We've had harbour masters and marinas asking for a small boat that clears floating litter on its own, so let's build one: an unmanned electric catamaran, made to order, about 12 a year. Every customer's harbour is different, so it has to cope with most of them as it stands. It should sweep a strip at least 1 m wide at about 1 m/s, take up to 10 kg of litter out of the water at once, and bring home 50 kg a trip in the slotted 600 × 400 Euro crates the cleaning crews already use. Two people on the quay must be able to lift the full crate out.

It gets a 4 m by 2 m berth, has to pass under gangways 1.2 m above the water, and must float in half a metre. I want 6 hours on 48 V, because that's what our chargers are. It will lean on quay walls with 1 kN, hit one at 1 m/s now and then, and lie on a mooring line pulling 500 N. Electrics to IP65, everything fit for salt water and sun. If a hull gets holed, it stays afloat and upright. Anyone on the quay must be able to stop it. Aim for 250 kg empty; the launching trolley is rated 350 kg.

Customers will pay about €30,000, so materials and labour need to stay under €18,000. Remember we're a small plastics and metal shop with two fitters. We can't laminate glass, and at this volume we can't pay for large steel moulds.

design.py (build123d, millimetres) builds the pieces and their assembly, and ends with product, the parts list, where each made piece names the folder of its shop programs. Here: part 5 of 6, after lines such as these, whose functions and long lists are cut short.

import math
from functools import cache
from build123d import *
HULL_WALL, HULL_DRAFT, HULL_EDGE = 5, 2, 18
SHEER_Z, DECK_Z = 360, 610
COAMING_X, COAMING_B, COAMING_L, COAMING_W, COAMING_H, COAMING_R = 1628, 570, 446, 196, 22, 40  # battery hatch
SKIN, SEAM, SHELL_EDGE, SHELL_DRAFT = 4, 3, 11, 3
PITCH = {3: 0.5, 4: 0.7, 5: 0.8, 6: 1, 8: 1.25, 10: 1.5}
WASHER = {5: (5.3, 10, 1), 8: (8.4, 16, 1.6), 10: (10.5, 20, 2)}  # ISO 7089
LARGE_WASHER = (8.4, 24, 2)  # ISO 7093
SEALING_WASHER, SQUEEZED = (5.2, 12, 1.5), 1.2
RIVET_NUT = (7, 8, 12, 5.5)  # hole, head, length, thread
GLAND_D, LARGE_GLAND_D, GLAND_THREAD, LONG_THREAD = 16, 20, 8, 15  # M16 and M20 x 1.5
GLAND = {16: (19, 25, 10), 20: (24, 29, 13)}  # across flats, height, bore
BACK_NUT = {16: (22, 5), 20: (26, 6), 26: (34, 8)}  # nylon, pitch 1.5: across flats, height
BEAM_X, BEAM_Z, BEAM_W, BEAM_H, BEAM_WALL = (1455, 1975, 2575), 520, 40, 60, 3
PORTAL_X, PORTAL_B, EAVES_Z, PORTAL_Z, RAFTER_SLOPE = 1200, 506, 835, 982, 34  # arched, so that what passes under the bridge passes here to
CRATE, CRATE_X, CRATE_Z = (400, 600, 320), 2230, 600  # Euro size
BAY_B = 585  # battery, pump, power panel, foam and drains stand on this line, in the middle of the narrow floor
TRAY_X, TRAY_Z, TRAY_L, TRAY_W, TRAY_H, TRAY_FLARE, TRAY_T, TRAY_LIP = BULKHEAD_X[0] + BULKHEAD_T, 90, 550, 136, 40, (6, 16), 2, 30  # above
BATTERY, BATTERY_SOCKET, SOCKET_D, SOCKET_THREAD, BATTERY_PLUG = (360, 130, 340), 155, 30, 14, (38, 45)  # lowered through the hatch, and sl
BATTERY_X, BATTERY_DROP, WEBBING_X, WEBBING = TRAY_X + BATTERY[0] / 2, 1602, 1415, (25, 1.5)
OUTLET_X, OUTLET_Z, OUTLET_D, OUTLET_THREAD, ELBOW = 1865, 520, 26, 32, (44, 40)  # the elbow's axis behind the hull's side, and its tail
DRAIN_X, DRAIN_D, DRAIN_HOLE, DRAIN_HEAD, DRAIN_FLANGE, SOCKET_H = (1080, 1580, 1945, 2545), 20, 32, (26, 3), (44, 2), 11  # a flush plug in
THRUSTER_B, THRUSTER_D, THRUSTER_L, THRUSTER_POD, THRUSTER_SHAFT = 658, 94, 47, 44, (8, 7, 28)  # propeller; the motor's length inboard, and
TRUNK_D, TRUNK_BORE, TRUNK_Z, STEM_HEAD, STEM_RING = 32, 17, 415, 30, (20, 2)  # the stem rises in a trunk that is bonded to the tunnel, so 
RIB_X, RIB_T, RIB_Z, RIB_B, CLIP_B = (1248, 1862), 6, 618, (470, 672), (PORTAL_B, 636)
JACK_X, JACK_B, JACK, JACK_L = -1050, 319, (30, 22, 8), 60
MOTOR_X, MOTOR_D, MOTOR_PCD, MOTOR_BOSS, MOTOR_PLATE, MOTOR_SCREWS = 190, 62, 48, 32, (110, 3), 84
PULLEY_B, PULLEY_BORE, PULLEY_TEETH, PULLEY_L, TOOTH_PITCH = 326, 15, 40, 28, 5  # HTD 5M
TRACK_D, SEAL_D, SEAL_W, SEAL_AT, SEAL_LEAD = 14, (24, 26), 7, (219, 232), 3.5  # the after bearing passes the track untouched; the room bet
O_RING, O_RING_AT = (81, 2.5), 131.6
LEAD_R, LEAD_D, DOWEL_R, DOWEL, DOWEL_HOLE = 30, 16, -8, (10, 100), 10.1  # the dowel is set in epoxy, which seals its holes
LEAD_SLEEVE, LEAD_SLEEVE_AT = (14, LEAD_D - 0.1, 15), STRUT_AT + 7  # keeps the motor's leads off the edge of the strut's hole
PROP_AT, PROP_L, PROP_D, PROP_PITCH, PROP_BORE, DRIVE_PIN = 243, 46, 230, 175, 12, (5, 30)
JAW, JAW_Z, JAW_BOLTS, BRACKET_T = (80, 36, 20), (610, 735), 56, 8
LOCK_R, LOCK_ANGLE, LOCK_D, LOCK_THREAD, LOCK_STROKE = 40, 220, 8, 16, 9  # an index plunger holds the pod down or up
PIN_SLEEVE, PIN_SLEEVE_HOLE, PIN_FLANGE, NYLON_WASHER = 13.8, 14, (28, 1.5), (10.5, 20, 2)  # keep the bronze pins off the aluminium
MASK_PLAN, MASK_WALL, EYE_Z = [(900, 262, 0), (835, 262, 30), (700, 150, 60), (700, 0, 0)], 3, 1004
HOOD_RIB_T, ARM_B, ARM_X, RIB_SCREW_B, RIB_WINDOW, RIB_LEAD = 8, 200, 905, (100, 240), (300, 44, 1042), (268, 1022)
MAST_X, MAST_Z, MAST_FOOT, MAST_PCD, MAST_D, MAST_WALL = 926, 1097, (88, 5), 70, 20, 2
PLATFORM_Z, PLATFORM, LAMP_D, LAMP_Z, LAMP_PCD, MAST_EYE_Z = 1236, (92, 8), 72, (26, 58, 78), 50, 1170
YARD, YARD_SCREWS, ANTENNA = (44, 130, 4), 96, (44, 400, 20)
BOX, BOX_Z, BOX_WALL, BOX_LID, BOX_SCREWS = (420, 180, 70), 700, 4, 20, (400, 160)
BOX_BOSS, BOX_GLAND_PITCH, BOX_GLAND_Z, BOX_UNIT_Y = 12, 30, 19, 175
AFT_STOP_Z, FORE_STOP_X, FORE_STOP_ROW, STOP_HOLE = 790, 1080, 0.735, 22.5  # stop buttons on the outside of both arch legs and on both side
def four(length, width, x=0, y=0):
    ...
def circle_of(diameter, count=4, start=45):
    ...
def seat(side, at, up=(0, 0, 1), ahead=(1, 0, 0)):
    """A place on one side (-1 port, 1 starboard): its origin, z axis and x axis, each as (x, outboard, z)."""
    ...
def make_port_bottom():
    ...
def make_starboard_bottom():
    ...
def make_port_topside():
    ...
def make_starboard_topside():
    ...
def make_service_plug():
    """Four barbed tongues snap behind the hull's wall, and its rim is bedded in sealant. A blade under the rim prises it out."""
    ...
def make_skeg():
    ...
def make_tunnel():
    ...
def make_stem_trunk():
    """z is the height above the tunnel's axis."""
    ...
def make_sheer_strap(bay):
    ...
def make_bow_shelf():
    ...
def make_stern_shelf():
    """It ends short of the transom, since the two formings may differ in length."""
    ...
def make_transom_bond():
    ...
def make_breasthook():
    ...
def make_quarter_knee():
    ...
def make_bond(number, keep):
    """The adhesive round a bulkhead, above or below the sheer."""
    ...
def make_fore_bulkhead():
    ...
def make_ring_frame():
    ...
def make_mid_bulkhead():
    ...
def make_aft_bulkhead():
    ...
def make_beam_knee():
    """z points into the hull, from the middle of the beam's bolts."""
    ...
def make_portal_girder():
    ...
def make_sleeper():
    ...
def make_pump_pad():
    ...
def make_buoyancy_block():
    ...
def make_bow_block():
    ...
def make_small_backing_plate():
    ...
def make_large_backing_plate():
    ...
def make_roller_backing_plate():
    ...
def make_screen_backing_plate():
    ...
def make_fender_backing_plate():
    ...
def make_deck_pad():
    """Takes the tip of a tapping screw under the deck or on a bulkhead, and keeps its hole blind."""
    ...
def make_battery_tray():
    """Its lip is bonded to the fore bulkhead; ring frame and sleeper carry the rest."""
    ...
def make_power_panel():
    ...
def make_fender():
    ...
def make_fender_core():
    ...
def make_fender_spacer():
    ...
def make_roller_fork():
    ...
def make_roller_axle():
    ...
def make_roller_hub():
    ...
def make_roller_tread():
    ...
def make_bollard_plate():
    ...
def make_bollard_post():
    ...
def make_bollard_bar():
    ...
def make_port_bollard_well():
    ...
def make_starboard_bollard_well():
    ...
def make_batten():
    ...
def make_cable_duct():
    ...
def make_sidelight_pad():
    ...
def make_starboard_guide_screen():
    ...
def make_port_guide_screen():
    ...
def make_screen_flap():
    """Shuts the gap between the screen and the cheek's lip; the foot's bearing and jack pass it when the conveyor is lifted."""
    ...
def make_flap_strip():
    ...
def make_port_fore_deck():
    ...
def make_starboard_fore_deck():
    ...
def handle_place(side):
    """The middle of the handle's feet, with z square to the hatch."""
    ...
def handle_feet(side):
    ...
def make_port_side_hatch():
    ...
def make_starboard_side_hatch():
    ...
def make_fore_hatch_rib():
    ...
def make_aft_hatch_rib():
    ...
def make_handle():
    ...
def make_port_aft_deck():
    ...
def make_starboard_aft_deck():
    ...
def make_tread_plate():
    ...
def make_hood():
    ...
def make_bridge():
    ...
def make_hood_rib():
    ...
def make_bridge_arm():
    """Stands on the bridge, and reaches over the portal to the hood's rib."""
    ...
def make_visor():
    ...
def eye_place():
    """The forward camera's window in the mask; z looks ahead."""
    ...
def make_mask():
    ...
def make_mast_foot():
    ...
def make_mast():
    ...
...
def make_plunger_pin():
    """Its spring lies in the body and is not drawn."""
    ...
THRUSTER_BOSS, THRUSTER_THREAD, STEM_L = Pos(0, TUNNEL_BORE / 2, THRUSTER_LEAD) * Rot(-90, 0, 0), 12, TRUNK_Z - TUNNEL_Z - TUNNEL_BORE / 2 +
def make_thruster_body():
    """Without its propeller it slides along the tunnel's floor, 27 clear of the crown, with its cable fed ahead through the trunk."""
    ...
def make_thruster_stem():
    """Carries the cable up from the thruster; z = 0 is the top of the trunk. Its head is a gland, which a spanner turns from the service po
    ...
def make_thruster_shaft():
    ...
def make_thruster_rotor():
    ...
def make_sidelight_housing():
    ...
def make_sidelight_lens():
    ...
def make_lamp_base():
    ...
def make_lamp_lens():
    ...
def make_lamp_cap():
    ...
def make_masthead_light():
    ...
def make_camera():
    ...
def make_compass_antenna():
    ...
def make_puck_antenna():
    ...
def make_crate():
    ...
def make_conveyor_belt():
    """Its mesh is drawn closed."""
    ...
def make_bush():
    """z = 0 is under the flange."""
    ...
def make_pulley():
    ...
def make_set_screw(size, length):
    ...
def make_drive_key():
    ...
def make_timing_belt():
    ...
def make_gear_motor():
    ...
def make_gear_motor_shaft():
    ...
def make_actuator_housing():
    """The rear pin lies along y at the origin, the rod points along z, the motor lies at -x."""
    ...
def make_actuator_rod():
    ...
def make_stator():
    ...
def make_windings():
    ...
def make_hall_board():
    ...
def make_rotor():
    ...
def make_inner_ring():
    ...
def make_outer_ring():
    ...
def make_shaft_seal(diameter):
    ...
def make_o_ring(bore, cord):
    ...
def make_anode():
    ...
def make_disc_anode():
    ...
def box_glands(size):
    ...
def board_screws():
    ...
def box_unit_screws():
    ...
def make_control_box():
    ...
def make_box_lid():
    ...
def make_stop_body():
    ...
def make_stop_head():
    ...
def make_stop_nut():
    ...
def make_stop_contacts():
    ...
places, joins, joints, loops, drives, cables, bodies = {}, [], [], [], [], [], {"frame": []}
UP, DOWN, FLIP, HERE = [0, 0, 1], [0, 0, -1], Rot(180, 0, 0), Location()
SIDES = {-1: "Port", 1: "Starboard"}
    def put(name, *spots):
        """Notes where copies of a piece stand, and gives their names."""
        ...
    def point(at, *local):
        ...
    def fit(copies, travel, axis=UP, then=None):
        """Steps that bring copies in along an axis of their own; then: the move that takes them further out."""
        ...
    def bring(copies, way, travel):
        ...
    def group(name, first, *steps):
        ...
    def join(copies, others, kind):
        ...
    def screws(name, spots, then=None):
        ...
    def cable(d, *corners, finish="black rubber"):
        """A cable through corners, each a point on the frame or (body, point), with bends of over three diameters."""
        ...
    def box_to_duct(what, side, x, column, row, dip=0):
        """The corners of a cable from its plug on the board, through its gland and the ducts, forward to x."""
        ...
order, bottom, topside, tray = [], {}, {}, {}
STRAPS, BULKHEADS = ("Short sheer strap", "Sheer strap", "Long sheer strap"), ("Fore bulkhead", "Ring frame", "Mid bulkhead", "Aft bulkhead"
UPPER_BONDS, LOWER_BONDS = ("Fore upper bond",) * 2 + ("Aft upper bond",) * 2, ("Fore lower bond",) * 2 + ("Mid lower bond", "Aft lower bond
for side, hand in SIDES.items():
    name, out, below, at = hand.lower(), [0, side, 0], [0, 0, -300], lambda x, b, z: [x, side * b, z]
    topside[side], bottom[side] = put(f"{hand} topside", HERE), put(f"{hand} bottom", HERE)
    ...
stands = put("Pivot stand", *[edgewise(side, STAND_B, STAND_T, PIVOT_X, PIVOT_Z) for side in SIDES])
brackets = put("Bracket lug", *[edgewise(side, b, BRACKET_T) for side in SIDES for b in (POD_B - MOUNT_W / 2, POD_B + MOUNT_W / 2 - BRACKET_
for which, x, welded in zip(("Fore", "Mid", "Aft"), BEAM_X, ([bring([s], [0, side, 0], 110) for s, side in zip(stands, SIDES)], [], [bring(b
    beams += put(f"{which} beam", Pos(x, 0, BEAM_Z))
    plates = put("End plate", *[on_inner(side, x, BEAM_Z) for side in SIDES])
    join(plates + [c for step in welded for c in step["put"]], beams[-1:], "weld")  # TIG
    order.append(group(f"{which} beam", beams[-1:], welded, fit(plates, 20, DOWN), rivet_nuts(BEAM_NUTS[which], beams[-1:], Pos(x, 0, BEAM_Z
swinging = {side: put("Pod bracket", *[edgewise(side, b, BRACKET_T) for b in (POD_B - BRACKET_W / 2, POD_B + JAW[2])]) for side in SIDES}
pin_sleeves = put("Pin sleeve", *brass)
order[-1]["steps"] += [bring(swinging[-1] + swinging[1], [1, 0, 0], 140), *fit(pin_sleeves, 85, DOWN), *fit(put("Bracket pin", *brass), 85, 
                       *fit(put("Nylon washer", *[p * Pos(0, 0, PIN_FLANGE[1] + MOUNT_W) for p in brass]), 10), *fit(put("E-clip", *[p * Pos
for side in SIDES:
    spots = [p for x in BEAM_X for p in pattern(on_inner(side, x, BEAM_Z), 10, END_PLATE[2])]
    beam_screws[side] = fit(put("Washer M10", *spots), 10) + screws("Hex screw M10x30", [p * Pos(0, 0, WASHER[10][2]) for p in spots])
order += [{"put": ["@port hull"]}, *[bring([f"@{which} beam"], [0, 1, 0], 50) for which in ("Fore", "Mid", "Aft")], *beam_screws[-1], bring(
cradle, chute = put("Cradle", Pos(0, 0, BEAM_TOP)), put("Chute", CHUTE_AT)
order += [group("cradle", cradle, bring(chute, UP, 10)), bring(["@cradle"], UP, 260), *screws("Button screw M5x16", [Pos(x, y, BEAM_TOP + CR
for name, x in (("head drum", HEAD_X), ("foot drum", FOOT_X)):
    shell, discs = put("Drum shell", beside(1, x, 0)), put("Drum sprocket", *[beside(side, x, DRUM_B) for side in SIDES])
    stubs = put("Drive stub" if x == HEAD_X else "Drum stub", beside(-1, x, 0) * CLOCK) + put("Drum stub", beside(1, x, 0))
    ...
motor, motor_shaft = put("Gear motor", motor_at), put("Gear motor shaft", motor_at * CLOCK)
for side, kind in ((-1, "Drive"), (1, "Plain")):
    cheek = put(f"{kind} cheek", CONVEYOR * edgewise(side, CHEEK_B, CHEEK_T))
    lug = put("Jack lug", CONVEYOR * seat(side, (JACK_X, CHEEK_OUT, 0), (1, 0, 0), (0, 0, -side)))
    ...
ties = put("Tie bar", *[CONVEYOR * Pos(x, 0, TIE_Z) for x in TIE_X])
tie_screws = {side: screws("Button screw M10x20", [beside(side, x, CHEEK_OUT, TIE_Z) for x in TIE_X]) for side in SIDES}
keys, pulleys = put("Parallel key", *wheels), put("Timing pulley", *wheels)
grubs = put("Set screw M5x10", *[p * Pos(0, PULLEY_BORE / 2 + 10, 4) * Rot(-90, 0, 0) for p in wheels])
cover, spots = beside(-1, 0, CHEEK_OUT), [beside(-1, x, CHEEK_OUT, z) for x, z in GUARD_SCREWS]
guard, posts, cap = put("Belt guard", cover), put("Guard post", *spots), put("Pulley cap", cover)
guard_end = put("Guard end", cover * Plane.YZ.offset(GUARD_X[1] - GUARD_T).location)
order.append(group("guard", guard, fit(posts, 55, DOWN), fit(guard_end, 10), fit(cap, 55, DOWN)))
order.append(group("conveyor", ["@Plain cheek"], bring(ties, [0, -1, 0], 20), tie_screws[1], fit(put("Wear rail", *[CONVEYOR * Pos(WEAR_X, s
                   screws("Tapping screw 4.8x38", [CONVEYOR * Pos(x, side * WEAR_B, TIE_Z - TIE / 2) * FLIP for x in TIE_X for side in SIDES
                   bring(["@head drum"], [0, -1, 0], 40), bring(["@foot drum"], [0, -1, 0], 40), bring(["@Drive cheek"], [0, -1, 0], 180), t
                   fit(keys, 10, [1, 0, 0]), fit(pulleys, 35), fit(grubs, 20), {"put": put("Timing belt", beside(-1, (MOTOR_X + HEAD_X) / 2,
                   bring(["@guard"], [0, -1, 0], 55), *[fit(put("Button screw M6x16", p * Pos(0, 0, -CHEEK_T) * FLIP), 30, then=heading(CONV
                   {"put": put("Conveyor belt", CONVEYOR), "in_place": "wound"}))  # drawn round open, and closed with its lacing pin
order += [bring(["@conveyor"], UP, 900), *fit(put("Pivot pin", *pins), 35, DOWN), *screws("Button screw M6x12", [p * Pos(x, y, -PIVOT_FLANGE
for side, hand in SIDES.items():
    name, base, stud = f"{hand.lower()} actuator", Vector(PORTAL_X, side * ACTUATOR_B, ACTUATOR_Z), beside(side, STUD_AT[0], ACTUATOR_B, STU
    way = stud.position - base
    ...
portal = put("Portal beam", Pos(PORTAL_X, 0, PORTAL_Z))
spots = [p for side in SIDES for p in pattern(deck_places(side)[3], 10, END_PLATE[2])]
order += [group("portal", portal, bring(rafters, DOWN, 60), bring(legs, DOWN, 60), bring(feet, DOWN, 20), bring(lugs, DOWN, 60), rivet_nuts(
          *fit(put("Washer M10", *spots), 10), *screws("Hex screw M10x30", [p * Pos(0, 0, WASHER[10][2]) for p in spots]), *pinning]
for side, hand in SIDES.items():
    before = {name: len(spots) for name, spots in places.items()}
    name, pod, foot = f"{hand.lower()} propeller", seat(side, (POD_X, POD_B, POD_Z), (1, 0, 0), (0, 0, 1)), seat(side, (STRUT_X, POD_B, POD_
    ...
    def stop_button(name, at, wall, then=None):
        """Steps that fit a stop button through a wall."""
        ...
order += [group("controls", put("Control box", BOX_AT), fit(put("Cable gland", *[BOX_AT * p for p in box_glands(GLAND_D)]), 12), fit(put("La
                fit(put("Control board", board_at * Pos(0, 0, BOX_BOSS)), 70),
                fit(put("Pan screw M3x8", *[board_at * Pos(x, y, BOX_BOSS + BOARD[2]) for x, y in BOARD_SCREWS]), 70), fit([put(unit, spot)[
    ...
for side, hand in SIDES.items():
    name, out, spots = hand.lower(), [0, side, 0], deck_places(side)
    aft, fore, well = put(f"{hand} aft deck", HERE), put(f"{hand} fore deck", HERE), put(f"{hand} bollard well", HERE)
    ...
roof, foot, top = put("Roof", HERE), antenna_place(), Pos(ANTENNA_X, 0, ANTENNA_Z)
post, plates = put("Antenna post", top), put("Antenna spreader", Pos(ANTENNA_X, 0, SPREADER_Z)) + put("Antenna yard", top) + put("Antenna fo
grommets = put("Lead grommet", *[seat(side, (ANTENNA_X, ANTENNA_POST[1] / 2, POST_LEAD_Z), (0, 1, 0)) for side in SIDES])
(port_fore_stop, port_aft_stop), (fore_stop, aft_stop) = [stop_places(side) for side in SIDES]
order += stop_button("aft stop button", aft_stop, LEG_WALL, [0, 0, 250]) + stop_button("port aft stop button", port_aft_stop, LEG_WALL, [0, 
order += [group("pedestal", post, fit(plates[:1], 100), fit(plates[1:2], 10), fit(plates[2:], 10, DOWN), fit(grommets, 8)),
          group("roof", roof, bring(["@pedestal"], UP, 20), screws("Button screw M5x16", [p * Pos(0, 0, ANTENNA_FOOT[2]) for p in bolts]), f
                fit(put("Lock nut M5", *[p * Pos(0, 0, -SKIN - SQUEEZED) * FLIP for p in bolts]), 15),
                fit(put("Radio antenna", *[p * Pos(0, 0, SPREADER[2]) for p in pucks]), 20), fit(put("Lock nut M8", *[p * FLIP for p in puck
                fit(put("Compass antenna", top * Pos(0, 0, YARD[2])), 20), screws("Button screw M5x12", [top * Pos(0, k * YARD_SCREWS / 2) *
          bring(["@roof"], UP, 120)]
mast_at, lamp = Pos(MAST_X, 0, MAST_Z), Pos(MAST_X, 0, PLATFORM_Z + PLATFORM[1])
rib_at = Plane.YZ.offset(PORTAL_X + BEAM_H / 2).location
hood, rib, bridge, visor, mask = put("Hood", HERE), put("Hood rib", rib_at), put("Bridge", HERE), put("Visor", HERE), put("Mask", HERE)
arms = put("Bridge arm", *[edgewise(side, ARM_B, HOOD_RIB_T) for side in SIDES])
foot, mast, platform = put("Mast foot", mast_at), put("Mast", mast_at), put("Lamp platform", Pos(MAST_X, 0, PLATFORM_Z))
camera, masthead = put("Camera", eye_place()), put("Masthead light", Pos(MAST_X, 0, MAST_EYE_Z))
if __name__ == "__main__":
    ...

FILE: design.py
    join(rib + visor + mask, hood, "glue")
    join(arms * 2 + camera + platform, rib * 2 + bridge * 2 + mask + mast, "glue")
    join(mast, foot, "weld")
    join(masthead, mast, "clamp")
    spots = [rib_at * Pos(k * b, PORTAL_Z, HOOD_RIB_T) for b in RIB_SCREW_B for k in (-1, 1)]
    order += [group("lamp", platform, fit(put("Lamp base", lamp) + put("Lamp lens", lamp) + put("Lamp cap", lamp), 20), screws("Cap screw M4x16", [lamp * Pos(x, y, -PLATFORM[1]) * FLIP for x, y in circle_of(LAMP_PCD, 3, 0)])),
              group("mast", foot, fit(mast, 35)), group("mask", mask, fit(camera, 10, DOWN, [200, 0, 0])), group("bridge", bridge, bring(arms, UP, 20)),
              group("canopy", hood, stop_button("fore stop button", fore_stop * Pos(0, 0, 0.05), SKIN + 0.1), stop_button("port fore stop button", port_fore_stop * Pos(0, 0, 0.05), SKIN + 0.1), bring(["@mask"], DOWN, 220), bring(rib, DOWN, 300), bring(["@bridge"], DOWN, 220), fit(visor, 80), bring(["@mast"], UP, 20),
                    screws("Tapping screw 4.8x16", [mast_at * Pos(x, y, MAST_FOOT[1]) for x, y in circle_of(MAST_PCD)]), fit(masthead, 90), bring(["@lamp"], UP, 20)),
              bring(["@canopy"], UP, 400), *fit(put("Washer M5", *spots), 10), *screws("Button screw M5x25", [p * Pos(0, 0, WASHER[5][2]) for p in spots])]
    rib_x = PORTAL_X + BEAM_H / 2
    for d, what, column, row, dip, x, through, ends in (
            (7, "mast lamps", 1, -1, 0.4, 1295, (40, RIB_WINDOW[2]), ([MAST_X, 0, 1020], [MAST_X, 0, PLATFORM_Z + PLATFORM[1]])),
            (5, "camera", -1, -1, 1.1, 1320, (-10, RIB_WINDOW[2]), ([900, -30, 1030], point(eye_place(), 0, 0, -50), point(eye_place(), 0, 0, -MASK_WALL - 24))),
            (6, "fore stop", 1, 0, 0.7, 1345, RIB_LEAD, ([PORTAL_X - 55, *RIB_LEAD], point(fore_stop, 50, 0, -33), point(fore_stop, 10, 0, -33)))):
        cable(d, *box_to_duct(what, 1, x, column, row, dip), [x, 385, 600], [x, 378, 950], [x - 20, through[0] + 25, through[1] - 14], [rib_x + 30, *through], [rib_x - 30, *through], *ends)
    cable(3, [MAST_X - 5.5, 0, PLATFORM_Z + PLATFORM[1]], [MAST_X - 5.5, 0, MAST_EYE_Z + 4], [MAST_X - MAST_D / 2, 0, MAST_EYE_Z])
    fore_link = lambda side, at: [point(at, -10, 0, -33), point(at, -50, 0, -33), [FORE_STOP_X - 47, side * 170, 1055]]  # over the bridge's arms
    cable(6, *fore_link(1, fore_stop), *fore_link(-1, port_fore_stop)[::-1])

    # ---- batteries, hatches and crate
    for side, hand in SIDES.items():
        battery_at = seat(side, (BATTERY_X, BAY_B, TRAY_Z + TRAY_T))
        battery, webbing = put("Battery", battery_at), put("Battery strap", seat(side, (WEBBING_X, BAY_B, TRAY_Z)))
        join(webbing * 2, battery + tray[side], "tie")
        cover, hatch = put("Hatch cover", seat(side, (COAMING_X, COAMING_B, DECK_Z))), put(f"{hand} side hatch", HERE)
        ribs = [put(f"{which} hatch rib", seat(side, (x + (side > 0) * RIB_T, 0, 0), (-side, 0, 0), (0, -1, 0)))[0] for which, x in zip(("Fore", "Aft"), RIB_X)]
        under = [p * Pos(0, 0, -SKIN - 0.1) * FLIP for p in handle_feet(side)]
        join(cover, topside[side], "press")
        join(ribs, hatch, "glue")
        join([f"Spring clip-{k + 1 + 4 * (side > 0)}" for k in range(4)], [rib for rib in ribs for _ in CLIP_B], "clamp")
        order += [{"put": battery, "path": [[BATTERY_DROP - BATTERY_X, 0, 0], [0, 0, 560]]}, {"put": webbing, "in_place": "tied"},
                  *fit(put("Battery plug", battery_at * Pos(BATTERY_SOCKET, 0, BATTERY[2])), 210), *fit(cover, 30),
                  group(f"{hand} hatch", hatch, fit(put("Handle", handle_place(side) * Pos(0, 0, 0.1)), 20), fit(put("Sealing washer", *under), 10), screws("Button screw M5x12", [p * Pos(0, 0, SQUEEZED) for p in under]), bring(ribs, DOWN, 320)),
                  bring([f"@{hand} hatch"], UP, 400)]
    crate = put("Crate", Pos(CRATE_X, 0, CRATE_Z))
    join(crate, cradle, "rests")
    order += fit(crate, 340)

    assembly = Compound(children=[
        *[at * piece for piece in [make_port_topside()] for at in places["Port topside"]],  # Port topside
        *[at * piece for piece in [make_port_bottom()] for at in places["Port bottom"]],  # Port bottom
        *[at * piece for piece in [make_small_backing_plate()] for at in places["Small backing plate"]],  # Small backing plate
        *[at * piece for piece in [make_large_backing_plate()] for at in places["Large backing plate"]],  # Large backing plate
        *[at * piece for piece in [make_beam_knee()] for at in places["Beam knee"]],  # Beam knee
        *[at * piece for piece in [make_portal_girder()] for at in places["Portal girder"]],  # Portal girder
        *[at * piece for piece in [make_fender_backing_plate()] for at in places["Fender backing plate"]],  # Fender backing plate
        *[at * piece for piece in [make_roller_backing_plate()] for at in places["Roller backing plate"]],  # Roller backing plate
        *[at * piece for piece in [make_breasthook()] for at in places["Breasthook"]],  # Breasthook
        *[at * piece for piece in [make_quarter_knee()] for at in places["Quarter knee"]],  # Quarter knee
        *[at * piece for piece in [make_screen_backing_plate()] for at in places["Screen backing plate"]],  # Screen backing plate
        *[at * piece for piece in [make_deck_pad()] for at in places["Deck pad"]],  # Deck pad
        *[at * piece for piece in [make_cable_duct()] for at in places["Cable duct"]],  # Cable duct
        *[at * piece for piece in [make_service_plug()] for at in places["Service plug"]],  # Service plug
        *[at * piece for piece in [make_fender()] for at in places["Fender"]],  # Fender
        *[at * piece for piece in [make_fender_core()] for at in places["Fender core"]],  # Fender core
        *[at * piece for piece in [make_fender_spacer()] for at in places["Fender spacer"]],  # Fender spacer
        *[at * piece for piece in [make_port_guide_screen()] for at in places["Port guide screen"]],  # Port guide screen
        *[at * piece for piece in [make_starboard_guide_screen()] for at in places["Starboard guide screen"]],  # Starboard guide screen
        *[at * piece for piece in [make_screen_flap()] for at in places["Screen flap"]],  # Screen flap
        *[at * piece for piece in [make_flap_strip()] for at in places["Flap strip"]],  # Flap strip
        *[at * piece for piece in [make_ring(*WASHER[8])] for at in places["Washer M8"]],  # Washer M8
        *[at * piece for piece in [make_button_screw(8, 20)] for at in places["Button screw M8x20"]],  # Button screw M8x20
        *[at * piece for piece in [make_button_screw(6, 16)] for at in places["Button screw M6x16"]],  # Button screw M6x16
        *[at * piece for piece in [make_nut(6, True)] for at in places["Lock nut M6"]],  # Lock nut M6
        *[at * piece for piece in [make_gland(GLAND_D, GLAND_THREAD)] for at in places["Cable gland"]],  # Cable gland
        *[at * piece for piece in [make_gland(GLAND_D, LONG_THREAD)] for at in places["Long gland"]],  # Long gland
        *[at * piece for piece in [make_gland(LARGE_GLAND_D, LONG_THREAD)] for at in places["Large gland"]],  # Large gland
        *[at * piece for piece in [make_back_nut(LARGE_GLAND_D)] for at in places["Large gland nut"]],  # Large gland nut
        *[at * piece for piece in [make_back_nut(GLAND_D)] for at in places["Gland nut"]],  # Gland nut
        *[at * piece for piece in [make_back_nut(OUTLET_D)] for at in places["Skin fitting nut"]],  # Skin fitting nut
        *[at * piece for piece in [make_drain_socket()] for at in places["Drain socket"]],  # Drain socket
        *[at * piece for piece in [make_skin_fitting()] for at in places["Skin fitting"]],  # Skin fitting
        *[at * piece for piece in [make_hose_elbow()] for at in places["Hose elbow"]],  # Hose elbow
        *[at * piece for piece in [make_level_switch()] for at in places["Level switch"]],  # Level switch
        *[at * piece for piece in [make_skeg()] for at in places["Skeg"]],  # Skeg
        *[at * piece for piece in [make_tunnel()] for at in places["Tunnel"]],  # Tunnel
        *[at * piece for piece in [make_stem_trunk()] for at in places["Stem trunk"]],  # Stem trunk
        *[at * piece for piece in [make_thruster_body()] for at in places["Thruster body"]],  # Thruster body
        *[at * piece for piece in [make_thruster_shaft()] for at in places["Thruster shaft"]],  # Thruster shaft
        *[at * piece for piece in [make_thruster_rotor()] for at in places["Thruster rotor"]],  # Thruster rotor
        *[at * piece for piece in [make_thruster_stem()] for at in places["Thruster stem"]],  # Thruster stem
        *[at * piece for piece in [make_o_ring(*STEM_RING)] for at in places["Stem O-ring"]],  # Stem O-ring
        *[at * piece for piece in [make_sleeper()] for at in places["Sleeper"]],  # Sleeper
        *[at * piece for piece in [make_pump_pad()] for at in places["Pump pad"]],  # Pump pad
        *[at * piece for piece in [make_battery_tray()] for at in places["Battery tray"]],  # Battery tray
        *[at * piece for piece in [make_sheer_strap(0)] for at in places["Short sheer strap"]],  # Short sheer strap
        *[at * piece for piece in [make_sheer_strap(1)] for at in places["Sheer strap"]],  # Sheer strap
        *[at * piece for piece in [make_sheer_strap(2)] for at in places["Long sheer strap"]],  # Long sheer strap
        *[at * piece for piece in [make_bow_shelf()] for at in places["Bow shelf"]],  # Bow shelf
        *[at * piece for piece in [make_stern_shelf()] for at in places["Stern shelf"]],  # Stern shelf
        *[at * piece for piece in [make_fore_bulkhead()] for at in places["Fore bulkhead"]],  # Fore bulkhead
        *[at * piece for piece in [make_ring_frame()] for at in places["Ring frame"]],  # Ring frame
        *[at * piece for piece in [make_mid_bulkhead()] for at in places["Mid bulkhead"]],  # Mid bulkhead
        *[at * piece for piece in [make_aft_bulkhead()] for at in places["Aft bulkhead"]],  # Aft bulkhead
        *[at * piece for piece in [make_bond(0, Keep.TOP)] for at in places["Fore upper bond"]],  # Fore upper bond

        *[at * piece for piece in [make_bond(2, Keep.TOP)] for at in places["Aft upper bond"]],  # Aft upper bond
        *[at * piece for piece in [make_bond(0, Keep.BOTTOM)] for at in places["Fore lower bond"]],  # Fore lower bond
        *[at * piece for piece in [make_bond(2, Keep.BOTTOM)] for at in places["Mid lower bond"]],  # Mid lower bond
        *[at * piece for piece in [make_bond(3, Keep.BOTTOM)] for at in places["Aft lower bond"]],  # Aft lower bond
        *[at * piece for piece in [make_transom_bond()] for at in places["Transom bond"]],  # Transom bond
        *[at * piece for piece in [make_buoyancy_block()] for at in places["Buoyancy block"]],  # Buoyancy block
        *[at * piece for piece in [make_bow_block()] for at in places["Bow block"]],  # Bow block
        *[at * piece for piece in [make_power_panel()] for at in places["Power panel"]],  # Power panel
        *[at * piece for piece in [make_unit("Pod controller")] for at in places["Pod controller"]],  # Pod controller
        *[at * piece for piece in [make_unit("Thruster controller")] for at in places["Thruster controller"]],  # Thruster controller
        *[at * piece for piece in [make_unit("Converter")] for at in places["Converter"]],  # Converter
        *[at * piece for piece in [make_unit("Contactor")] for at in places["Contactor"]],  # Contactor
        *[at * piece for piece in [make_unit("Fuse")] for at in places["Fuse"]],  # Fuse
        *[at * piece for piece in [make_unit("Junction box")] for at in places["Junction box"]],  # Junction box
        *[at * piece for piece in [make_unit("Branch fuses")] for at in places["Branch fuses"]],  # Branch fuses
        *[at * piece for piece in [make_unit("Pump converter")] for at in places["Pump converter"]],  # Pump converter
        *[at * piece for piece in [make_unit("Bilge terminals")] for at in places["Bilge terminals"]],  # Bilge terminals
        *[at * piece for piece in [make_main_switch()] for at in places["Main switch"]],  # Main switch
        *[at * piece for piece in [make_switch_knob()] for at in places["Main switch knob"]],  # Main switch knob
        *[at * piece for piece in [make_charge_socket()] for at in places["Charge socket"]],  # Charge socket
        *[at * piece for piece in [make_bilge_buzzer()] for at in places["Bilge buzzer"]],  # Bilge buzzer
        *[at * piece for piece in [make_hull_vent()] for at in places["Hull vent"]],  # Hull vent
        *[at * piece for piece in [make_cap_screw(4, 8)] for at in places["Cap screw M4x8"]],  # Cap screw M4x8
        *[at * piece for piece in [make_drain_plug()] for at in places["Drain plug"]],  # Drain plug
        *[at * piece for piece in [make_bilge_pump()] for at in places["Bilge pump"]],  # Bilge pump
        *[at * piece for piece in [make_pan_screw(4.8, 19)] for at in places["Tapping screw 4.8x19"]],  # Tapping screw 4.8x19
        *[at * piece for piece in [make_starboard_topside()] for at in places["Starboard topside"]],  # Starboard topside
        *[at * piece for piece in [make_starboard_bottom()] for at in places["Starboard bottom"]],  # Starboard bottom
        *[at * piece for piece in [make_pivot_stand()] for at in places["Pivot stand"]],  # Pivot stand
        *[at * piece for piece in [make_pod_bracket()] for at in places["Pod bracket"]],  # Pod bracket
        *[at * piece for piece in [make_bracket_lug()] for at in places["Bracket lug"]],  # Bracket lug
        *[at * piece for piece in [make_ring(*LEAD_SLEEVE)] for at in places["Lead sleeve"]],  # Lead sleeve
        *[at * piece for piece in [make_plunger_body()] for at in places["Plunger body"]],  # Plunger body
        *[at * piece for piece in [make_plunger_pin()] for at in places["Plunger pin"]],  # Plunger pin
        *[at * piece for piece in [make_fore_beam()] for at in places["Fore beam"]],  # Fore beam
        *[at * piece for piece in [make_end_plate()] for at in places["End plate"]],  # End plate
        *[at * piece for piece in [make_mid_beam()] for at in places["Mid beam"]],  # Mid beam
        *[at * piece for piece in [make_aft_beam()] for at in places["Aft beam"]],  # Aft beam
        *[at * piece for piece in [make_ring(*WASHER[10])] for at in places["Washer M10"]],  # Washer M10
        *[at * piece for piece in [make_hex_screw(10, 30)] for at in places["Hex screw M10x30"]],  # Hex screw M10x30
        *[at * piece for piece in [make_drum_shell()] for at in places["Drum shell"]],  # Drum shell
        *[at * piece for piece in [make_drum_sprocket()] for at in places["Drum sprocket"]],  # Drum sprocket
        *[at * piece for piece in [make_drive_stub()] for at in places["Drive stub"]],  # Drive stub
        *[at * piece for piece in [make_drum_stub()] for at in places["Drum stub"]],  # Drum stub
        *[at * piece for piece in [make_gear_motor()] for at in places["Gear motor"]],  # Gear motor
        *[at * piece for piece in [make_gear_motor_shaft()] for at in places["Gear motor shaft"]],  # Gear motor shaft
        *[at * piece for piece in [make_drive_cheek()] for at in places["Drive cheek"]],  # Drive cheek
        *[at * piece for piece in [make_jack_lug()] for at in places["Jack lug"]],  # Jack lug
        *[at * piece for piece in [make_cheek_lip()] for at in places["Cheek lip"]],  # Cheek lip
        *[at * piece for piece in [make_bush_housing()] for at in places["Bush housing"]],  # Bush housing
        *[at * piece for piece in [make_bush()] for at in places["Flanged bush"]],  # Flanged bush
        *[at * piece for piece in [make_top_rail()] for at in places["Top rail"]],  # Top rail
        *[at * piece for piece in [make_end_rail()] for at in places["End rail"]],  # End rail
        *[at * piece for piece in [make_ring(*LARGE_WASHER)] for at in places["Large washer"]],  # Large washer
        *[at * piece for piece in [make_disc_anode()] for at in places["Disc anode"]],  # Disc anode
        *[at * piece for piece in [make_button_screw(8, 16)] for at in places["Button screw M8x16"]],  # Button screw M8x16
        *[at * piece for piece in [make_nut_ring()] for at in places["Nut ring"]],  # Nut ring
        *[at * piece for piece in [make_button_screw(6, 25)] for at in places["Button screw M6x25"]],  # Button screw M6x25
        *[at * piece for piece in [make_nut(8)] for at in places["Nut M8"]],  # Nut M8
        *[at * piece for piece in [make_set_screw(8, JACK_L)] for at in places["Set screw M8x60"]],  # Set screw M8x60
        *[at * piece for piece in [make_actuator_stud()] for at in places["Actuator stud"]],  # Actuator stud
        *[at * piece for piece in [make_button_screw(10, 20)] for at in places["Button screw M10x20"]],  # Button screw M10x20
        *[at * piece for piece in [make_motor_plate()] for at in places["Motor plate"]],  # Motor plate
        *[at * piece for piece in [make_button_screw(5, 12)] for at in places["Button screw M5x12"]],  # Button screw M5x12
        *[at * piece for piece in [make_plain_cheek()] for at in places["Plain cheek"]],  # Plain cheek
        *[at * piece for piece in [make_tie_bar()] for at in places["Tie bar"]],  # Tie bar
        *[at * piece for piece in [make_drive_key()] for at in places["Parallel key"]],  # Parallel key
        *[at * piece for piece in [make_pulley()] for at in places["Timing pulley"]],  # Timing pulley
        *[at * piece for piece in [make_set_screw(5, 10)] for at in places["Set screw M5x10"]],  # Set screw M5x10
        *[at * piece for piece in [make_wear_rail()] for at in places["Wear rail"]],  # Wear rail
        *[at * piece for piece in [make_return_rail()] for at in places["Return rail"]],  # Return rail
        *[at * piece for piece in [make_pan_screw(4.8, 38)] for at in places["Tapping screw 4.8x38"]],  # Tapping screw 4.8x38
        *[at * piece for piece in [make_timing_belt()] for at in places["Timing belt"]],  # Timing belt
        *[at * piece for piece in [make_guard_post()] for at in places["Guard post"]],  # Guard post
        *[at * piece for piece in [make_guard_end()] for at in places["Guard end"]],  # Guard end
        *[at * piece for piece in [make_pulley_cap()] for at in places["Pulley cap"]],  # Pulley cap
        *[at * piece for piece in [make_belt_guard()] for at in places["Belt guard"]],  # Belt guard
        *[at * piece for piece in [make_conveyor_belt()] for at in places["Conveyor belt"]],  # Conveyor belt
        *[at * piece for piece in [make_pivot_pin()] for at in places["Pivot pin"]],  # Pivot pin
        *[at * piece for piece in [make_button_screw(6, 12)] for at in places["Button screw M6x12"]],  # Button screw M6x12
        *[at * piece for piece in [make_actuator_housing()] for at in places["Actuator housing"]],  # Actuator housing
        *[at * piece for piece in [make_actuator_rod()] for at in places["Actuator rod"]],  # Actuator rod
        *[at * piece for piece in [make_e_clip()] for at in places["E-clip"]],  # E-clip
        *[at * piece for piece in [make_actuator_pin()] for at in places["Actuator pin"]],  # Actuator pin
        *[at * piece for piece in [make_actuator_lug()] for at in places["Actuator lug"]],  # Actuator lug
        *[at * piece for piece in [make_portal_leg()] for at in places["Portal leg"]],  # Portal leg
        *[at * piece for piece in [make_portal_rafter()] for at in places["Portal rafter"]],  # Portal rafter
        *[at * piece for piece in [make_portal_beam()] for at in places["Portal beam"]],  # Portal beam
        *[at * piece for piece in [make_pod_nose()] for at in places["Pod nose"]],  # Pod nose
        *[at * piece for piece in [make_pod_housing()] for at in places["Pod housing"]],  # Pod housing
        *[at * piece for piece in [make_pod_shaft()] for at in places["Pod shaft"]],  # Pod shaft
        *[at * piece for piece in [make_rotor_hub()] for at in places["Rotor hub"]],  # Rotor hub
        *[at * piece for piece in [make_pod_fin()] for at in places["Pod fin"]],  # Pod fin
        *[at * piece for piece in [make_stator()] for at in places["Pod stator"]],  # Pod stator
        *[at * piece for piece in [make_windings()] for at in places["Pod windings"]],  # Pod windings
        *[at * piece for piece in [make_hall_board()] for at in places["Hall board"]],  # Hall board
        *[at * piece for piece in [make_rotor()] for at in places["Pod rotor"]],  # Pod rotor
        *[at * piece for piece in [make_inner_ring()] for at in places["Bearing inner ring"]],  # Bearing inner ring
        *[at * piece for piece in [make_outer_ring()] for at in places["Bearing outer ring"]],  # Bearing outer ring
        *[at * piece for piece in [make_shaft_seal(SEAL_D[0])] for at in places["Inner shaft seal"]],  # Inner shaft seal
        *[at * piece for piece in [make_shaft_seal(SEAL_D[1])] for at in places["Shaft seal"]],  # Shaft seal
        *[at * piece for piece in [make_strut()] for at in places["Strut"]],  # Strut
        *[at * piece for piece in [make_strut_potting()] for at in places["Strut potting"]],  # Strut potting
        *[at * piece for piece in [make_dowel(*DOWEL)] for at in places["Dowel 10x100"]],  # Dowel 10x100
        *[at * piece for piece in [make_dowel(*DRIVE_PIN)] for at in places["Drive pin"]],  # Drive pin
        *[at * piece for piece in [make_left_propeller()] for at in places["Left propeller"]],  # Left propeller
        *[at * piece for piece in [make_nut(10, True)] for at in places["Lock nut M10"]],  # Lock nut M10
        *[at * piece for piece in [make_anode()] for at in places["Anode"]],  # Anode
        *[at * piece for piece in [make_strut_cowl()] for at in places["Strut cowl"]],  # Strut cowl
        *[at * piece for piece in [make_strut_clamp()] for at in places["Strut clamp"]],  # Strut clamp
        *[at * piece for piece in [make_grommet()] for at in places["Grommet"]],  # Grommet
        *[at * piece for piece in [make_o_ring(*O_RING)] for at in places["O-ring"]],  # O-ring
        *[at * piece for piece in [make_countersunk_screw(5, 16)] for at in places["Countersunk screw M5x16"]],  # Countersunk screw M5x16
        *[at * piece for piece in [make_cap_screw(6, 25)] for at in places["Cap screw M6x25"]],  # Cap screw M6x25
        *[at * piece for piece in [make_cap_screw(8, 70)] for at in places["Cap screw M8x70"]],  # Cap screw M8x70
        *[at * piece for piece in [make_nut(8, True)] for at in places["Lock nut M8"]],  # Lock nut M8
        *[at * piece for piece in [make_bracket_pin()] for at in places["Bracket pin"]],  # Bracket pin
        *[at * piece for piece in [make_pin_sleeve()] for at in places["Pin sleeve"]],  # Pin sleeve
        *[at * piece for piece in [make_ring(*NYLON_WASHER)] for at in places["Nylon washer"]],  # Nylon washer
        *[at * piece for piece in [make_right_propeller()] for at in places["Right propeller"]],  # Right propeller
        *[at * piece for piece in [make_cradle()] for at in places["Cradle"]],  # Cradle
        *[at * piece for piece in [make_chute()] for at in places["Chute"]],  # Chute
        *[at * piece for piece in [make_stop_head()] for at in places["Stop button head"]],  # Stop button head
        *[at * piece for piece in [make_rivet_nut()] for at in places["Rivet nut"]],  # Rivet nut
        *[at * piece for piece in [make_pan_screw(4.8, 16)] for at in places["Tapping screw 4.8x16"]],  # Tapping screw 4.8x16
        *[at * piece for piece in [make_ring(*WASHER[5])] for at in places["Washer M5"]],  # Washer M5
        *[at * piece for piece in [make_button_screw(5, 25)] for at in places["Button screw M5x25"]],  # Button screw M5x25
        *[at * piece for piece in [make_box_lid()] for at in places["Box lid"]],  # Box lid
        *[at * piece for piece in [make_stop_body()] for at in places["Stop button body"]],  # Stop button body
        *[at * piece for piece in [make_stop_nut()] for at in places["Stop button nut"]],  # Stop button nut
        *[at * piece for piece in [make_stop_contacts()] for at in places["Stop button contacts"]],  # Stop button contacts
        *[at * piece for piece in [make_control_box()] for at in places["Control box"]],  # Control box
        *[at * piece for piece in [make_control_board()] for at in places["Control board"]],  # Control board
        *[at * piece for piece in [make_pan_screw(3, 8)] for at in places["Pan screw M3x8"]],  # Pan screw M3x8
        *[at * piece for piece in [make_unit("Autopilot")] for at in places["Autopilot"]],  # Autopilot
        *[at * piece for piece in [make_unit("Computer")] for at in places["Computer"]],  # Computer
        *[at * piece for piece in [make_cap_screw(4, 16)] for at in places["Cap screw M4x16"]],  # Cap screw M4x16
        *[at * piece for piece in [make_shelter()] for at in places["Shelter"]],  # Shelter
        *[at * piece for piece in [make_port_aft_deck()] for at in places["Port aft deck"]],  # Port aft deck
        *[at * piece for piece in [make_port_fore_deck()] for at in places["Port fore deck"]],  # Port fore deck
        *[at * piece for piece in [make_port_bollard_well()] for at in places["Port bollard well"]],  # Port bollard well
        *[at * piece for piece in [make_batten()] for at in places["Batten"]],  # Batten
        *[at * piece for piece in [make_sidelight_pad()] for at in places["Sidelight pad"]],  # Sidelight pad
        *[at * piece for piece in [make_port_arch_leg()] for at in places["Port arch leg"]],  # Port arch leg
        *[at * piece for piece in [make_tread_plate()] for at in places["Tread plate"]],  # Tread plate
        *[at * piece for piece in [make_pan_screw(4.2, 13)] for at in places["Tapping screw 4.2x13"]],  # Tapping screw 4.2x13
        *[at * piece for piece in [make_spring_clip()] for at in places["Spring clip"]],  # Spring clip
        *[at * piece for piece in [make_sidelight_housing()] for at in places["Port sidelight"]],  # Port sidelight
        *[at * piece for piece in [make_sidelight_lens()] for at in places["Port sidelight lens"]],  # Port sidelight lens
        *[at * piece for piece in [make_pan_screw(4.2, 19)] for at in places["Tapping screw 4.2x19"]],  # Tapping screw 4.2x19
        *[at * piece for piece in [make_button_screw(8, 30)] for at in places["Button screw M8x30"]],  # Button screw M8x30
        *[at * piece for piece in [make_button_screw(8, 25)] for at in places["Button screw M8x25"]],  # Button screw M8x25
        *[at * piece for piece in [make_bollard_plate()] for at in places["Bollard plate"]],  # Bollard plate
        *[at * piece for piece in [make_bollard_post()] for at in places["Bollard post"]],  # Bollard post
        *[at * piece for piece in [make_bollard_bar()] for at in places["Bollard bar"]],  # Bollard bar
        *[at * piece for piece in [make_roller_hub()] for at in places["Roller hub"]],  # Roller hub
        *[at * piece for piece in [make_roller_tread()] for at in places["Roller tread"]],  # Roller tread
        *[at * piece for piece in [make_roller_fork()] for at in places["Roller fork"]],  # Roller fork
        *[at * piece for piece in [make_roller_axle()] for at in places["Roller axle"]],  # Roller axle
        *[at * piece for piece in [make_starboard_aft_deck()] for at in places["Starboard aft deck"]],  # Starboard aft deck
        *[at * piece for piece in [make_starboard_fore_deck()] for at in places["Starboard fore deck"]],  # Starboard fore deck
        *[at * piece for piece in [make_starboard_bollard_well()] for at in places["Starboard bollard well"]],  # Starboard bollard well
        *[at * piece for piece in [make_starboard_arch_leg()] for at in places["Starboard arch leg"]],  # Starboard arch leg
        *[at * piece for piece in [make_sidelight_housing()] for at in places["Starboard sidelight"]],  # Starboard sidelight
        *[at * piece for piece in [make_sidelight_lens()] for at in places["Starboard sidelight lens"]],  # Starboard sidelight lens
        *[at * piece for piece in [make_roof()] for at in places["Roof"]],  # Roof
        *[at * piece for piece in [make_antenna_post()] for at in places["Antenna post"]],  # Antenna post
        *[at * piece for piece in [make_lead_grommet()] for at in places["Lead grommet"]],  # Lead grommet
        *[at * piece for piece in [make_antenna_spreader()] for at in places["Antenna spreader"]],  # Antenna spreader
        *[at * piece for piece in [make_antenna_yard()] for at in places["Antenna yard"]],  # Antenna yard
        *[at * piece for piece in [make_antenna_foot()] for at in places["Antenna foot"]],  # Antenna foot
        *[at * piece for piece in [make_button_screw(5, 16)] for at in places["Button screw M5x16"]],  # Button screw M5x16
        *[at * piece for piece in [make_ring(*SEALING_WASHER)] for at in places["Sealing washer"]],  # Sealing washer
        *[at * piece for piece in [make_nut(5, True)] for at in places["Lock nut M5"]],  # Lock nut M5
        *[at * piece for piece in [make_puck_antenna()] for at in places["Radio antenna"]],  # Radio antenna
        *[at * piece for piece in [make_compass_antenna()] for at in places["Compass antenna"]],  # Compass antenna
        *[at * piece for piece in [make_hood()] for at in places["Hood"]],  # Hood
        *[at * piece for piece in [make_hood_rib()] for at in places["Hood rib"]],  # Hood rib
        *[at * piece for piece in [make_bridge()] for at in places["Bridge"]],  # Bridge
        *[at * piece for piece in [make_visor()] for at in places["Visor"]],  # Visor
        *[at * piece for piece in [make_mask()] for at in places["Mask"]],  # Mask
        *[at * piece for piece in [make_bridge_arm()] for at in places["Bridge arm"]],  # Bridge arm
        *[at * piece for piece in [make_mast_foot()] for at in places["Mast foot"]],  # Mast foot
        *[at * piece for piece in [make_mast()] for at in places["Mast"]],  # Mast
        *[at * piece for piece in [make_lamp_platform()] for at in places["Lamp platform"]],  # Lamp platform
        *[at * piece for piece in [make_camera()] for at in places["Camera"]],  # Camera
        *[at * piece for piece in [make_masthead_light()] for at in places["Masthead light"]],  # Masthead light
        *[at * piece for piece in [make_lamp_base()] for at in places["Lamp base"]],  # Lamp base
        *[at * piece for piece in [make_lamp_lens()] for at in places["Lamp lens"]],  # Lamp lens
        *[at * piece for piece in [make_lamp_cap()] for at in places["Lamp cap"]],  # Lamp cap
        *[at * piece for piece in [make_hatch_cover()] for at in places["Hatch cover"]],  # Hatch cover
        *[at * piece for piece in [make_port_side_hatch()] for at in places["Port side hatch"]],  # Port side hatch
        *[at * piece for piece in [make_fore_hatch_rib()] for at in places["Fore hatch rib"]],  # Fore hatch rib
        *[at * piece for piece in [make_aft_hatch_rib()] for at in places["Aft hatch rib"]],  # Aft hatch rib
        *[at * piece for piece in [make_battery()] for at in places["Battery"]],  # Battery
        *[at * piece for piece in [make_battery_plug()] for at in places["Battery plug"]],  # Battery plug
        *[at * piece for piece in [make_battery_strap()] for at in places["Battery strap"]],  # Battery strap
        *[at * piece for piece in [make_handle()] for at in places["Handle"]],  # Handle
        *[at * piece for piece in [make_starboard_side_hatch()] for at in places["Starboard side hatch"]],  # Starboard side hatch
        *[at * piece for piece in [make_crate()] for at in places["Crate"]],  # Crate
    ])

    def made(material, finish, *names, **more):
        return {name: {"folder": name.lower().replace(" ", "_"), "material": material, "finish": finish, **more} for name in names}

    def thread(d, start, end, male=False, pitch=None):
        return {"male": male, "d": d, "pitch": pitch or PITCH[d], "from": list(start), "to": list(end)}

    def tapped(d, spots, depth, pitch=None):
        spots = [p if isinstance(p, Location) else Pos(*p) for p in spots]
        return [thread(d, point(p, 0, 0, 0), point(p, 0, 0, -depth), pitch=pitch) for p in spots]

    def bought(what, material, finish, grams, *threads, **more):
        return {"bought": what, "material": material, "finish": finish, "grams": grams, **({"threads": [t for some in threads for t in some]} if threads else {}), **more}

    STANDARDS = {"Cap screw": "ISO4762", "Hex screw": "ISO4017", "Button screw": "ISO7380", "Countersunk screw": "ISO10642", "Pan screw": "ISO7045", "Tapping screw": "TAPPING", "Set screw": "ISO4026",
                 "Nut": "ISO4032", "Lock nut": "ISO7040", "Washer": "ISO7089", "Dowel": "ISO2338"}
    A4 = {"material": "stainless steel 316", "finish": "stainless steel"}
    SHEET, BAR, STAINLESS, WHITE, BLACK = "aluminium 5052-H32", "aluminium 6061-T6", "stainless steel 316", "white plastic", "black plastic"
    ANODISED = "#c6c8ca anodised aluminium"
    THRUSTER = "tunnel thruster 100 mm with cable stem and screwed-on propeller, brushless, potted, 48 V 300 W, 50 N, 0.8 N m, 3000 rpm"
    POD_MOTOR = "frameless torque motor 85 x 50, bore 51, 48 V 600 W, 5.2 N m, Hall sensors"
    GEAR_MOTOR = "planetary gear motor 62 mm, 24 V 60 W, 40 rpm, 8 N m, keyed shaft 15, IP67"
    PLUNGER = "spring-loaded index plunger M16 x 1.5 with pull knob, pin 8, stroke 9, stainless"
    ISOLATOR = "battery isolator switch 48 V 100 A, panel mounting, IP67"
    ACTUATOR = "electric linear actuator 24 V 2.7 A, 800 N, 30 mm/s, self-locking, stroke 100, Hall counter, end switches, IP67"
    STOP = "emergency stop button 22 mm, 40 mm head, twist release, 2 NC, sealed contacts, IP67"
    LAMP, ENCLOSURE = "all-round white LED navigation lamp 24 V 2 W, IP67", "polycarbonate enclosure 420 x 180 x 90 with foamed gasket, IP67"
    pieces = {
        **made("ASA", "#1d1d1f plastic", "Port bottom", "Starboard bottom", "Skeg", "Tunnel", "Stem trunk"),
        **made("ASA", WHITE, *[f"{hand} {shell}" for hand in SIDES.values() for shell in ("topside", "fore deck", "aft deck", "side hatch")], "Hood", "Bridge", "Roof",
               *BULKHEADS, "Bow shelf", "Stern shelf", "Breasthook", "Quarter knee", "Fender spacer", "Fore hatch rib", "Aft hatch rib", "Hood rib", "Bridge arm"),
        **made("PVC", WHITE, *STRAPS, "Sleeper", "Pump pad", "Batten", "Sidelight pad", "Deck pad", "Cable duct"),
        **made("foam", "light grey", "Buoyancy block", "Bow block"),  # closed-cell PVC foam
        **made("PA12", "white paint", "Port bollard well", "Starboard bollard well", "Port arch leg", "Starboard arch leg", "Service plug"),
        **made("PA12", "#b9bcc0 paint", "Pulley cap"),
        **made("PA12", "black paint", "Visor", "Mask", "Lamp platform", "Pod fin", "Strut cowl", "Strut clamp"),
        **made("PA12", "#e8400f paint", "Left propeller", "Right propeller"),
        **made("rubber EPDM", "black rubber", "Fender", "Roller tread", "Screen flap"),
        **made("acetal (POM)", BLACK, "Roller hub", "Pin sleeve"),
        **made("HDPE", WHITE, "Wear rail", "Return rail"),
        **made(SHEET, "aluminium", "Small backing plate", "Large backing plate", "Roller backing plate", "Screen backing plate", "Fender backing plate", "Beam knee", "Portal girder", "Fender core", "Power panel",
               "Battery tray", "Tread plate", "End plate", "Pivot stand", "Actuator lug", "Pod bracket", "Bracket lug", "Belt guard", "Guard end"),
        **made(SHEET, ANODISED, "Drive cheek", "Plain cheek", "Jack lug", "Cheek lip", "Port guide screen", "Starboard guide screen", "Flap strip"),
        **made(BAR, ANODISED, "Tie bar", "Top rail", "End rail", "Bush housing"),
        **made(SHEET, "#8b8e8c paint", "Shelter"),
        **made(SHEET, "#33312e paint", "Cradle", "Chute"),
        **made(SHEET, "#b99b6b anodised aluminium", "Motor plate"),
        **made(BAR, "aluminium", "Fore beam", "Mid beam", "Aft beam", "Portal beam", "Portal rafter", "Portal leg", "Guard post", "Rotor hub"),
        **made(BAR, "black anodised aluminium", "Pod nose", "Pod housing", "Strut"),
        **made(STAINLESS, "polished stainless steel", "Roller fork", "Bollard plate", "Bollard post", "Bollard bar", "Handle", "Mast foot", "Mast", "Antenna foot", "Antenna post", "Antenna yard", "Antenna spreader"),
        **made(STAINLESS, "stainless steel", "Roller axle", "Nut ring", "Drum shell", "Drum sprocket", "Drum stub", "Drive stub", "Pivot pin", "Actuator stud", "Actuator pin", "Pod shaft"),
        **made("phosphor bronze", "phosphor bronze", "Bracket pin"),
        **made("FR4", "green", "Control board"),
        **{name: {"bought": f"{STANDARDS[name.rsplit(' ', 1)[0]]} {name.rsplit(' ', 1)[1]}", **A4} for name in places if name.rsplit(" ", 1)[0] in STANDARDS and name[-1].isdigit()},
        "Drive pin": {"bought": "ISO2338 5x30", **A4},
        "E-clip": {"bought": "DIN6799 8", **A4},
        "Cable gland": {"bought": "GLAND M16", "finish": BLACK},
        "Long gland": bought("cable gland M16 x 1.5, long thread 15, cable 4.5 to 10 mm, nylon, IP68", "PA6", BLACK, 8, [thread(GLAND_D, (0, 0, 0), (0, 0, -LONG_THREAD), True, 1.5)]),
        "Large gland": bought("cable gland M20 x 1.5, long thread 15, cable 7 to 13 mm, nylon, IP68", "PA6", BLACK, 12, [thread(LARGE_GLAND_D, (0, 0, 0), (0, 0, -LONG_THREAD), True, 1.5)]),
        **{name: bought(f"nylon back nut M{size} x 1.5", "PA6", BLACK, grams, [thread(size, (0, 0, 0), (0, 0, BACK_NUT[size][1]), pitch=1.5)])
           for name, size, grams in (("Gland nut", GLAND_D, 1.3), ("Large gland nut", LARGE_GLAND_D, 1.9), ("Skin fitting nut", OUTLET_D, 4.3))},
        "Rivet nut": bought("blind rivet nut M5, reduced head, sheet 0.5-3, stainless", STAINLESS, "stainless steel", 1.6, [thread(5, (0, 0, RIVET_NUT[3] - RIVET_NUT[2]), (0, 0, -RIVET_NUT[2]))]),
        "Bearing inner ring": {"bought": "BEARING 6002"},
        "Bearing outer ring": {"bought": "BEARING 6002"},
        "O-ring": {"bought": "ORING 81x2.5", "material": "rubber NBR"},
        "Stem O-ring": {"bought": "ORING 20x2", "material": "rubber NBR"},
        "Nylon washer": {"bought": "NYLON M10", "finish": WHITE},
        **{name: bought("gap-filling two-part structural polyurethane adhesive, bond line 3", "resin", "grey plastic", 14) for name in (*UPPER_BONDS, *LOWER_BONDS, "Transom bond")},
        "Strut potting": bought("polyurethane cable potting resin", "TPU", BLACK, 14),
        "Large washer": bought("large washer 8.4 x 24 x 2, stainless", STAINLESS, "stainless steel", 6.3),
        "Plunger body": bought(PLUNGER, STAINLESS, "stainless steel", 35, [thread(LOCK_THREAD, (0, 0, 0), (0, 0, -BRACKET_T), True, 1.5)]),
        "Plunger pin": bought(PLUNGER, STAINLESS, BLACK, 25),
        "Sealing washer": bought("rubber sealing washer 5.2 x 12 x 1.5", "rubber EPDM", "black rubber", 0.17),
        "Grommet": bought("push-in sleeved grommet for 12 mm cable, hole 18", "rubber EPDM", "black rubber", 4.5),
        "Lead sleeve": bought("silicone insulating sleeve 14 x 1, 15 long, for a 16 mm hole", "silicone", "white plastic", 0.8),
        "Lead grommet": bought("push-in rubber grommet for a 6 mm hole, 6 x 4", "rubber EPDM", "black rubber", 0.2),
        **{name: bought(f"rotary shaft seal {TRACK_D} x {d} x 7, type A, nbr, stainless spring", "rubber", "black rubber", grams) for name, d, grams in zip(("Inner shaft seal", "Shaft seal"), SEAL_D, (4.5, 5.5))},
        "Flanged bush": bought("flanged plain bush 25 x 28 x 16.5, flange 35, plastic", "acetal", BLACK, 4),
        "Parallel key": bought("parallel key DIN6885 A 5 x 5 x 20, stainless", STAINLESS, "stainless steel", 4),
        "Timing pulley": bought("timing pulley HTD 5M, 40 teeth, 15 mm belt, bore 15, keyway", "aluminium 6061", "aluminium", 176, [thread(5, (0, PULLEY_BORE / 2, 4), (0, 20, 4))]),
        "Timing belt": bought("timing belt round-tooth 5 mm, 15 wide, endless, 600 long, 120 teeth", "rubber", "black rubber", 31, flexible=True),
        "Conveyor belt": bought("open-mesh polyurethane conveyor belt 596 x 3353, corded edges punched at 25.4 for sprockets, 12 cleats of 35, laced", "rubber", "#69747c plastic", 5200, flexible=True),

        "Gear motor": bought(GEAR_MOTOR, "steel and zinc", "steel", 2050, tapped(5, circle_of(MOTOR_PCD), 12)),
        "Gear motor shaft": bought(GEAR_MOTOR, STAINLESS, "stainless steel", 85),
        "Actuator housing": bought(ACTUATOR, "aluminium and zinc", "aluminium", 723),
        "Actuator rod": bought(ACTUATOR, "stainless steel", "chrome", 277),
        "Pod stator": bought(POD_MOTOR, "laminated silicon steel with its coils", "steel", 810),
        "Pod windings": bought(POD_MOTOR, "copper, potted", "copper", 150),
        "Hall board": bought(POD_MOTOR, "glass-epoxy board", "green", 4),
        "Pod rotor": bought(POD_MOTOR, "steel ring with neodymium magnets", "nickel", 385),
        "Thruster body": bought(THRUSTER, "potted motor in PA6-GF30", BLACK, 480, tapped(GLAND_D, [THRUSTER_BOSS], THRUSTER_THREAD, 1.5)),
        "Thruster shaft": bought(THRUSTER, STAINLESS, "stainless steel", 13, tapped(4, [(0, 0, THRUSTER_SHAFT[2])], 15)),
        "Thruster rotor": bought(THRUSTER, "PA6-GF30", BLACK, 45),
        "Thruster stem": bought(THRUSTER, STAINLESS, "stainless steel", 250, [thread(GLAND_D, (0, 0, -STEM_L), (0, 0, LONG_THREAD - STEM_L), True, 1.5)]),
        "Anode": bought("zinc cone anode 50 x 19 for an M6 screw", "zinc", "zinc", 100),
        "Disc anode": bought("zinc disc anode 56 x 14 for an M6 screw", "zinc", "zinc", 200),
        "Skin fitting": bought("nylon through-hull fitting M26 x 1.5", "PA6", WHITE, 16, [thread(OUTLET_D, (0, 0, 0), (0, 0, -OUTLET_THREAD), True, 1.5)]),
        "Hose elbow": bought("nylon elbow hose tail M26 x 1.5 for 19 mm hose", "PA6", WHITE, 15, [thread(OUTLET_D, (0, 0, 12 - OUTLET_THREAD), (0, 0, -OUTLET_THREAD), pitch=1.5)]),
        "Drain plug": bought("flush nylon garboard plug M20 x 1.5 with sealing ring", "PA6", BLACK, 4.5, [thread(DRAIN_D, (0, 0, -DRAIN_HEAD[1]), (0, 0, -SOCKET_H), True, 1.5)]),
        "Drain socket": bought("flush ABS drain socket M20 x 1.5 with bonding flange", "ABS", BLACK, 6, [thread(DRAIN_D, (0, 0, -DRAIN_HEAD[1]), (0, 0, -SOCKET_H), pitch=1.5)]),
        "Level switch": bought("optical liquid level switch M16 x 1.5 with seal, 24 V 0.1 W, PNP output, IP68", "PC", BLACK, 15, [thread(GLAND_D, (0, 0, 0), (0, 0, -LONG_THREAD), True, 1.5)]),
        "Hull vent": bought("screw-in membrane vent M20 x 1.5 with seal, long thread 15, 10 l/min at 70 mbar, nylon, IP68", "PA6", BLACK, 8, [thread(LARGE_GLAND_D, (0, 0, 0), (0, 0, -LONG_THREAD), True, 1.5)]),
        "Hatch cover": bought("push-on rubber deck hatch cover 446 x 196", "rubber EPDM", "black rubber", 480),
        "Spring clip": bought("spring clip for a 6 mm panel, stainless", "stainless spring steel 301", "stainless steel", 10, flexible=True),
        "Battery": bought("lithium iron phosphate battery 48 V 50 Ah with 80 A fuse, management board, thermistor and protection, touch-proof socket with CAN, IP67", "ABS", "#2a2f38 plastic", 22000,
                          [thread(SOCKET_D, (BATTERY_SOCKET, 0, BATTERY[2] + SOCKET_THREAD), (BATTERY_SOCKET, 0, BATTERY[2]), True, 1.5)]),
        "Battery plug": bought("keyed touch-proof battery plug 48 V 60 A with CAN contacts and screw collar M30 x 1.5, IP67", "PA6", BLACK, 70, [thread(SOCKET_D, (0, 0, 2), (0, 0, SOCKET_THREAD), pitch=1.5)]),
        "Battery strap": bought("webbing strap 25 x 1200 with cam buckle", "webbing", "black plastic", 90, flexible=True),
        "Bilge pump": bought("low-profile bilge pump 24 V 30 W with float switch and non-return valve, outlet 19", "ABS", "#c0281e plastic", 340),
        "Pump converter": bought("dc-dc converter 48 V to 24 V 3 A with input fuse, standby 0.2 W, potted", "aluminium", "aluminium", 95),
        "Bilge terminals": bought("covered terminal block 24 V 10 A with 3 A fuse and three 1 A diode terminals", "PA6", "grey plastic", 50),
        "Bilge buzzer": bought("buzzer 24 V 0.5 W, 95 dB, panel mounting, IP67", "PA6", BLACK, 30, [thread(OUTLET_D, (0, 0, 0), (0, 0, -18), True, 1.5)]),
        "Pod controller": bought("brushless motor controller 48 V 25 A, Hall inputs, potted", "aluminium", "black anodised aluminium", 450),
        "Thruster controller": bought("brushless motor controller 48 V 10 A, potted", "aluminium", "black anodised aluminium", 160),
        "Converter": bought("dc-dc converter 48 V to 24 V 15 A, potted", "aluminium", "aluminium", 360),
        "Contactor": bought("sealed dc contactor 48 V 100 A, coil 24 V", "PA6", BLACK, 200),
        "Fuse": bought("fuse holder with MIDI fuse 58 V 50 A", "PA6", BLACK, 45),
        "Main switch": bought(ISOLATOR, "PA6", BLACK, 170, [thread(OUTLET_D, (0, 0, SWITCH_NECK), (0, 0, -HULL_WALL), True, 1.5)]),
        "Main switch knob": bought(ISOLATOR, "PA6", "red plastic", 12),
        "Charge socket": bought("keyed two-pole charging socket 48 V 30 A with screw cap, panel mounting, IP68", "PA6", "#2a56b0 plastic", 45, [thread(OUTLET_D, (0, 0, 0), (0, 0, -18), True, 1.5)]),
        "Junction box": bought("covered terminal block 48 V 60 A", "tinned brass", "grey plastic", 110),  # its separate bars and their nylon case are drawn as one
        "Branch fuses": bought("two-way blade fuse holder with return terminal and cover, 15 A and 3 A", "PA6", BLACK, 45),
        "Autopilot": bought("autopilot 5 V 2 W with inertial sensors, CAN port, and radio stop receiver with a relay contact of its own", "ABS", "#e07818 plastic", 75),
        "Computer": bought("video computer 24 V 8 W with mobile modem", "aluminium", "black anodised aluminium", 190),
        "Control box": bought(ENCLOSURE, "PC", "#3d444c plastic", 760, tapped(5, [Pos(x, y) * FLIP for x, y in four(*BOX_SCREWS)], 12), tapped(4, [(x, y, BOX[2]) for x, y in four(*BOX_SCREWS)], 12),
                              tapped(3, [(x, y, BOX_BOSS) for x, y in board_screws()], 8), tapped(4, [(x, y, BOX_BOSS) for x, y in box_unit_screws()], 8), *[tapped(size, box_glands(size), BOX_WALL, 1.5) for size in GLAND]),
        "Box lid": bought(ENCLOSURE, "PC", "#3d444c plastic", 455),
        "Stop button body": bought(STOP, "pa6", BLACK, 14, [thread(22, (0, 0, -13), (0, 0, -0.5), True, 1.5)]),
        "Stop button head": bought(STOP, "pa6", "red plastic", 14),
        "Stop button nut": bought(STOP, "pa6", "grey plastic", 4, [thread(22, (0, 0, -8), (0, 0, -2), pitch=1.5)]),
        "Stop button contacts": bought(STOP, "pa6", "grey plastic", 28),
        **{f"{hand} sidelight{part}": bought(f"{colour} LED sidelight 24 V 1 W, IP67", "PC", finish or f"{colour} plastic", grams) for hand, colour in (("Port", "red"), ("Starboard", "green")) for part, finish, grams in (("", BLACK, 70), (" lens", None, 15))},
        "Lamp base": bought(LAMP, "PC", BLACK, 70, tapped(4, [Pos(x, y) * FLIP for x, y in circle_of(LAMP_PCD, 3, 0)], 12)),
        "Lamp lens": bought(LAMP, "PC", WHITE, 45),
        "Lamp cap": bought(LAMP, "PC", BLACK, 30),
        "Masthead light": bought("LED masthead light 24 V 2 W with clamp for a 20 mm mast, IP67", STAINLESS, "chrome", 160),
        "Camera": bought("wide-angle camera module, 150 x 100 degrees, 5 V 1 W, IP67", "aluminium", BLACK, 45),
        "Compass antenna": bought("satellite compass bar with radio, 24 V 3 W, IP67", "ASA", "#d9dbdc plastic", 420, tapped(5, [Pos(0, k * YARD_SCREWS / 2) * FLIP for k in (-1, 1)], 12)),
        "Radio antenna": bought("stud-mounted puck antenna M8, IP67", "ABS", "chrome", 35, [thread(8, (0, 0, 0), (0, 0, -14), True)]),
        "Crate": bought("slotted Euro crate 600 x 400 x 320", "HDPE", "#4b5a73 plastic", 2300),
    }
    # the threads that the shop cuts
    flat = lambda spots, thickness: [(x, y, thickness) for x, y in spots]
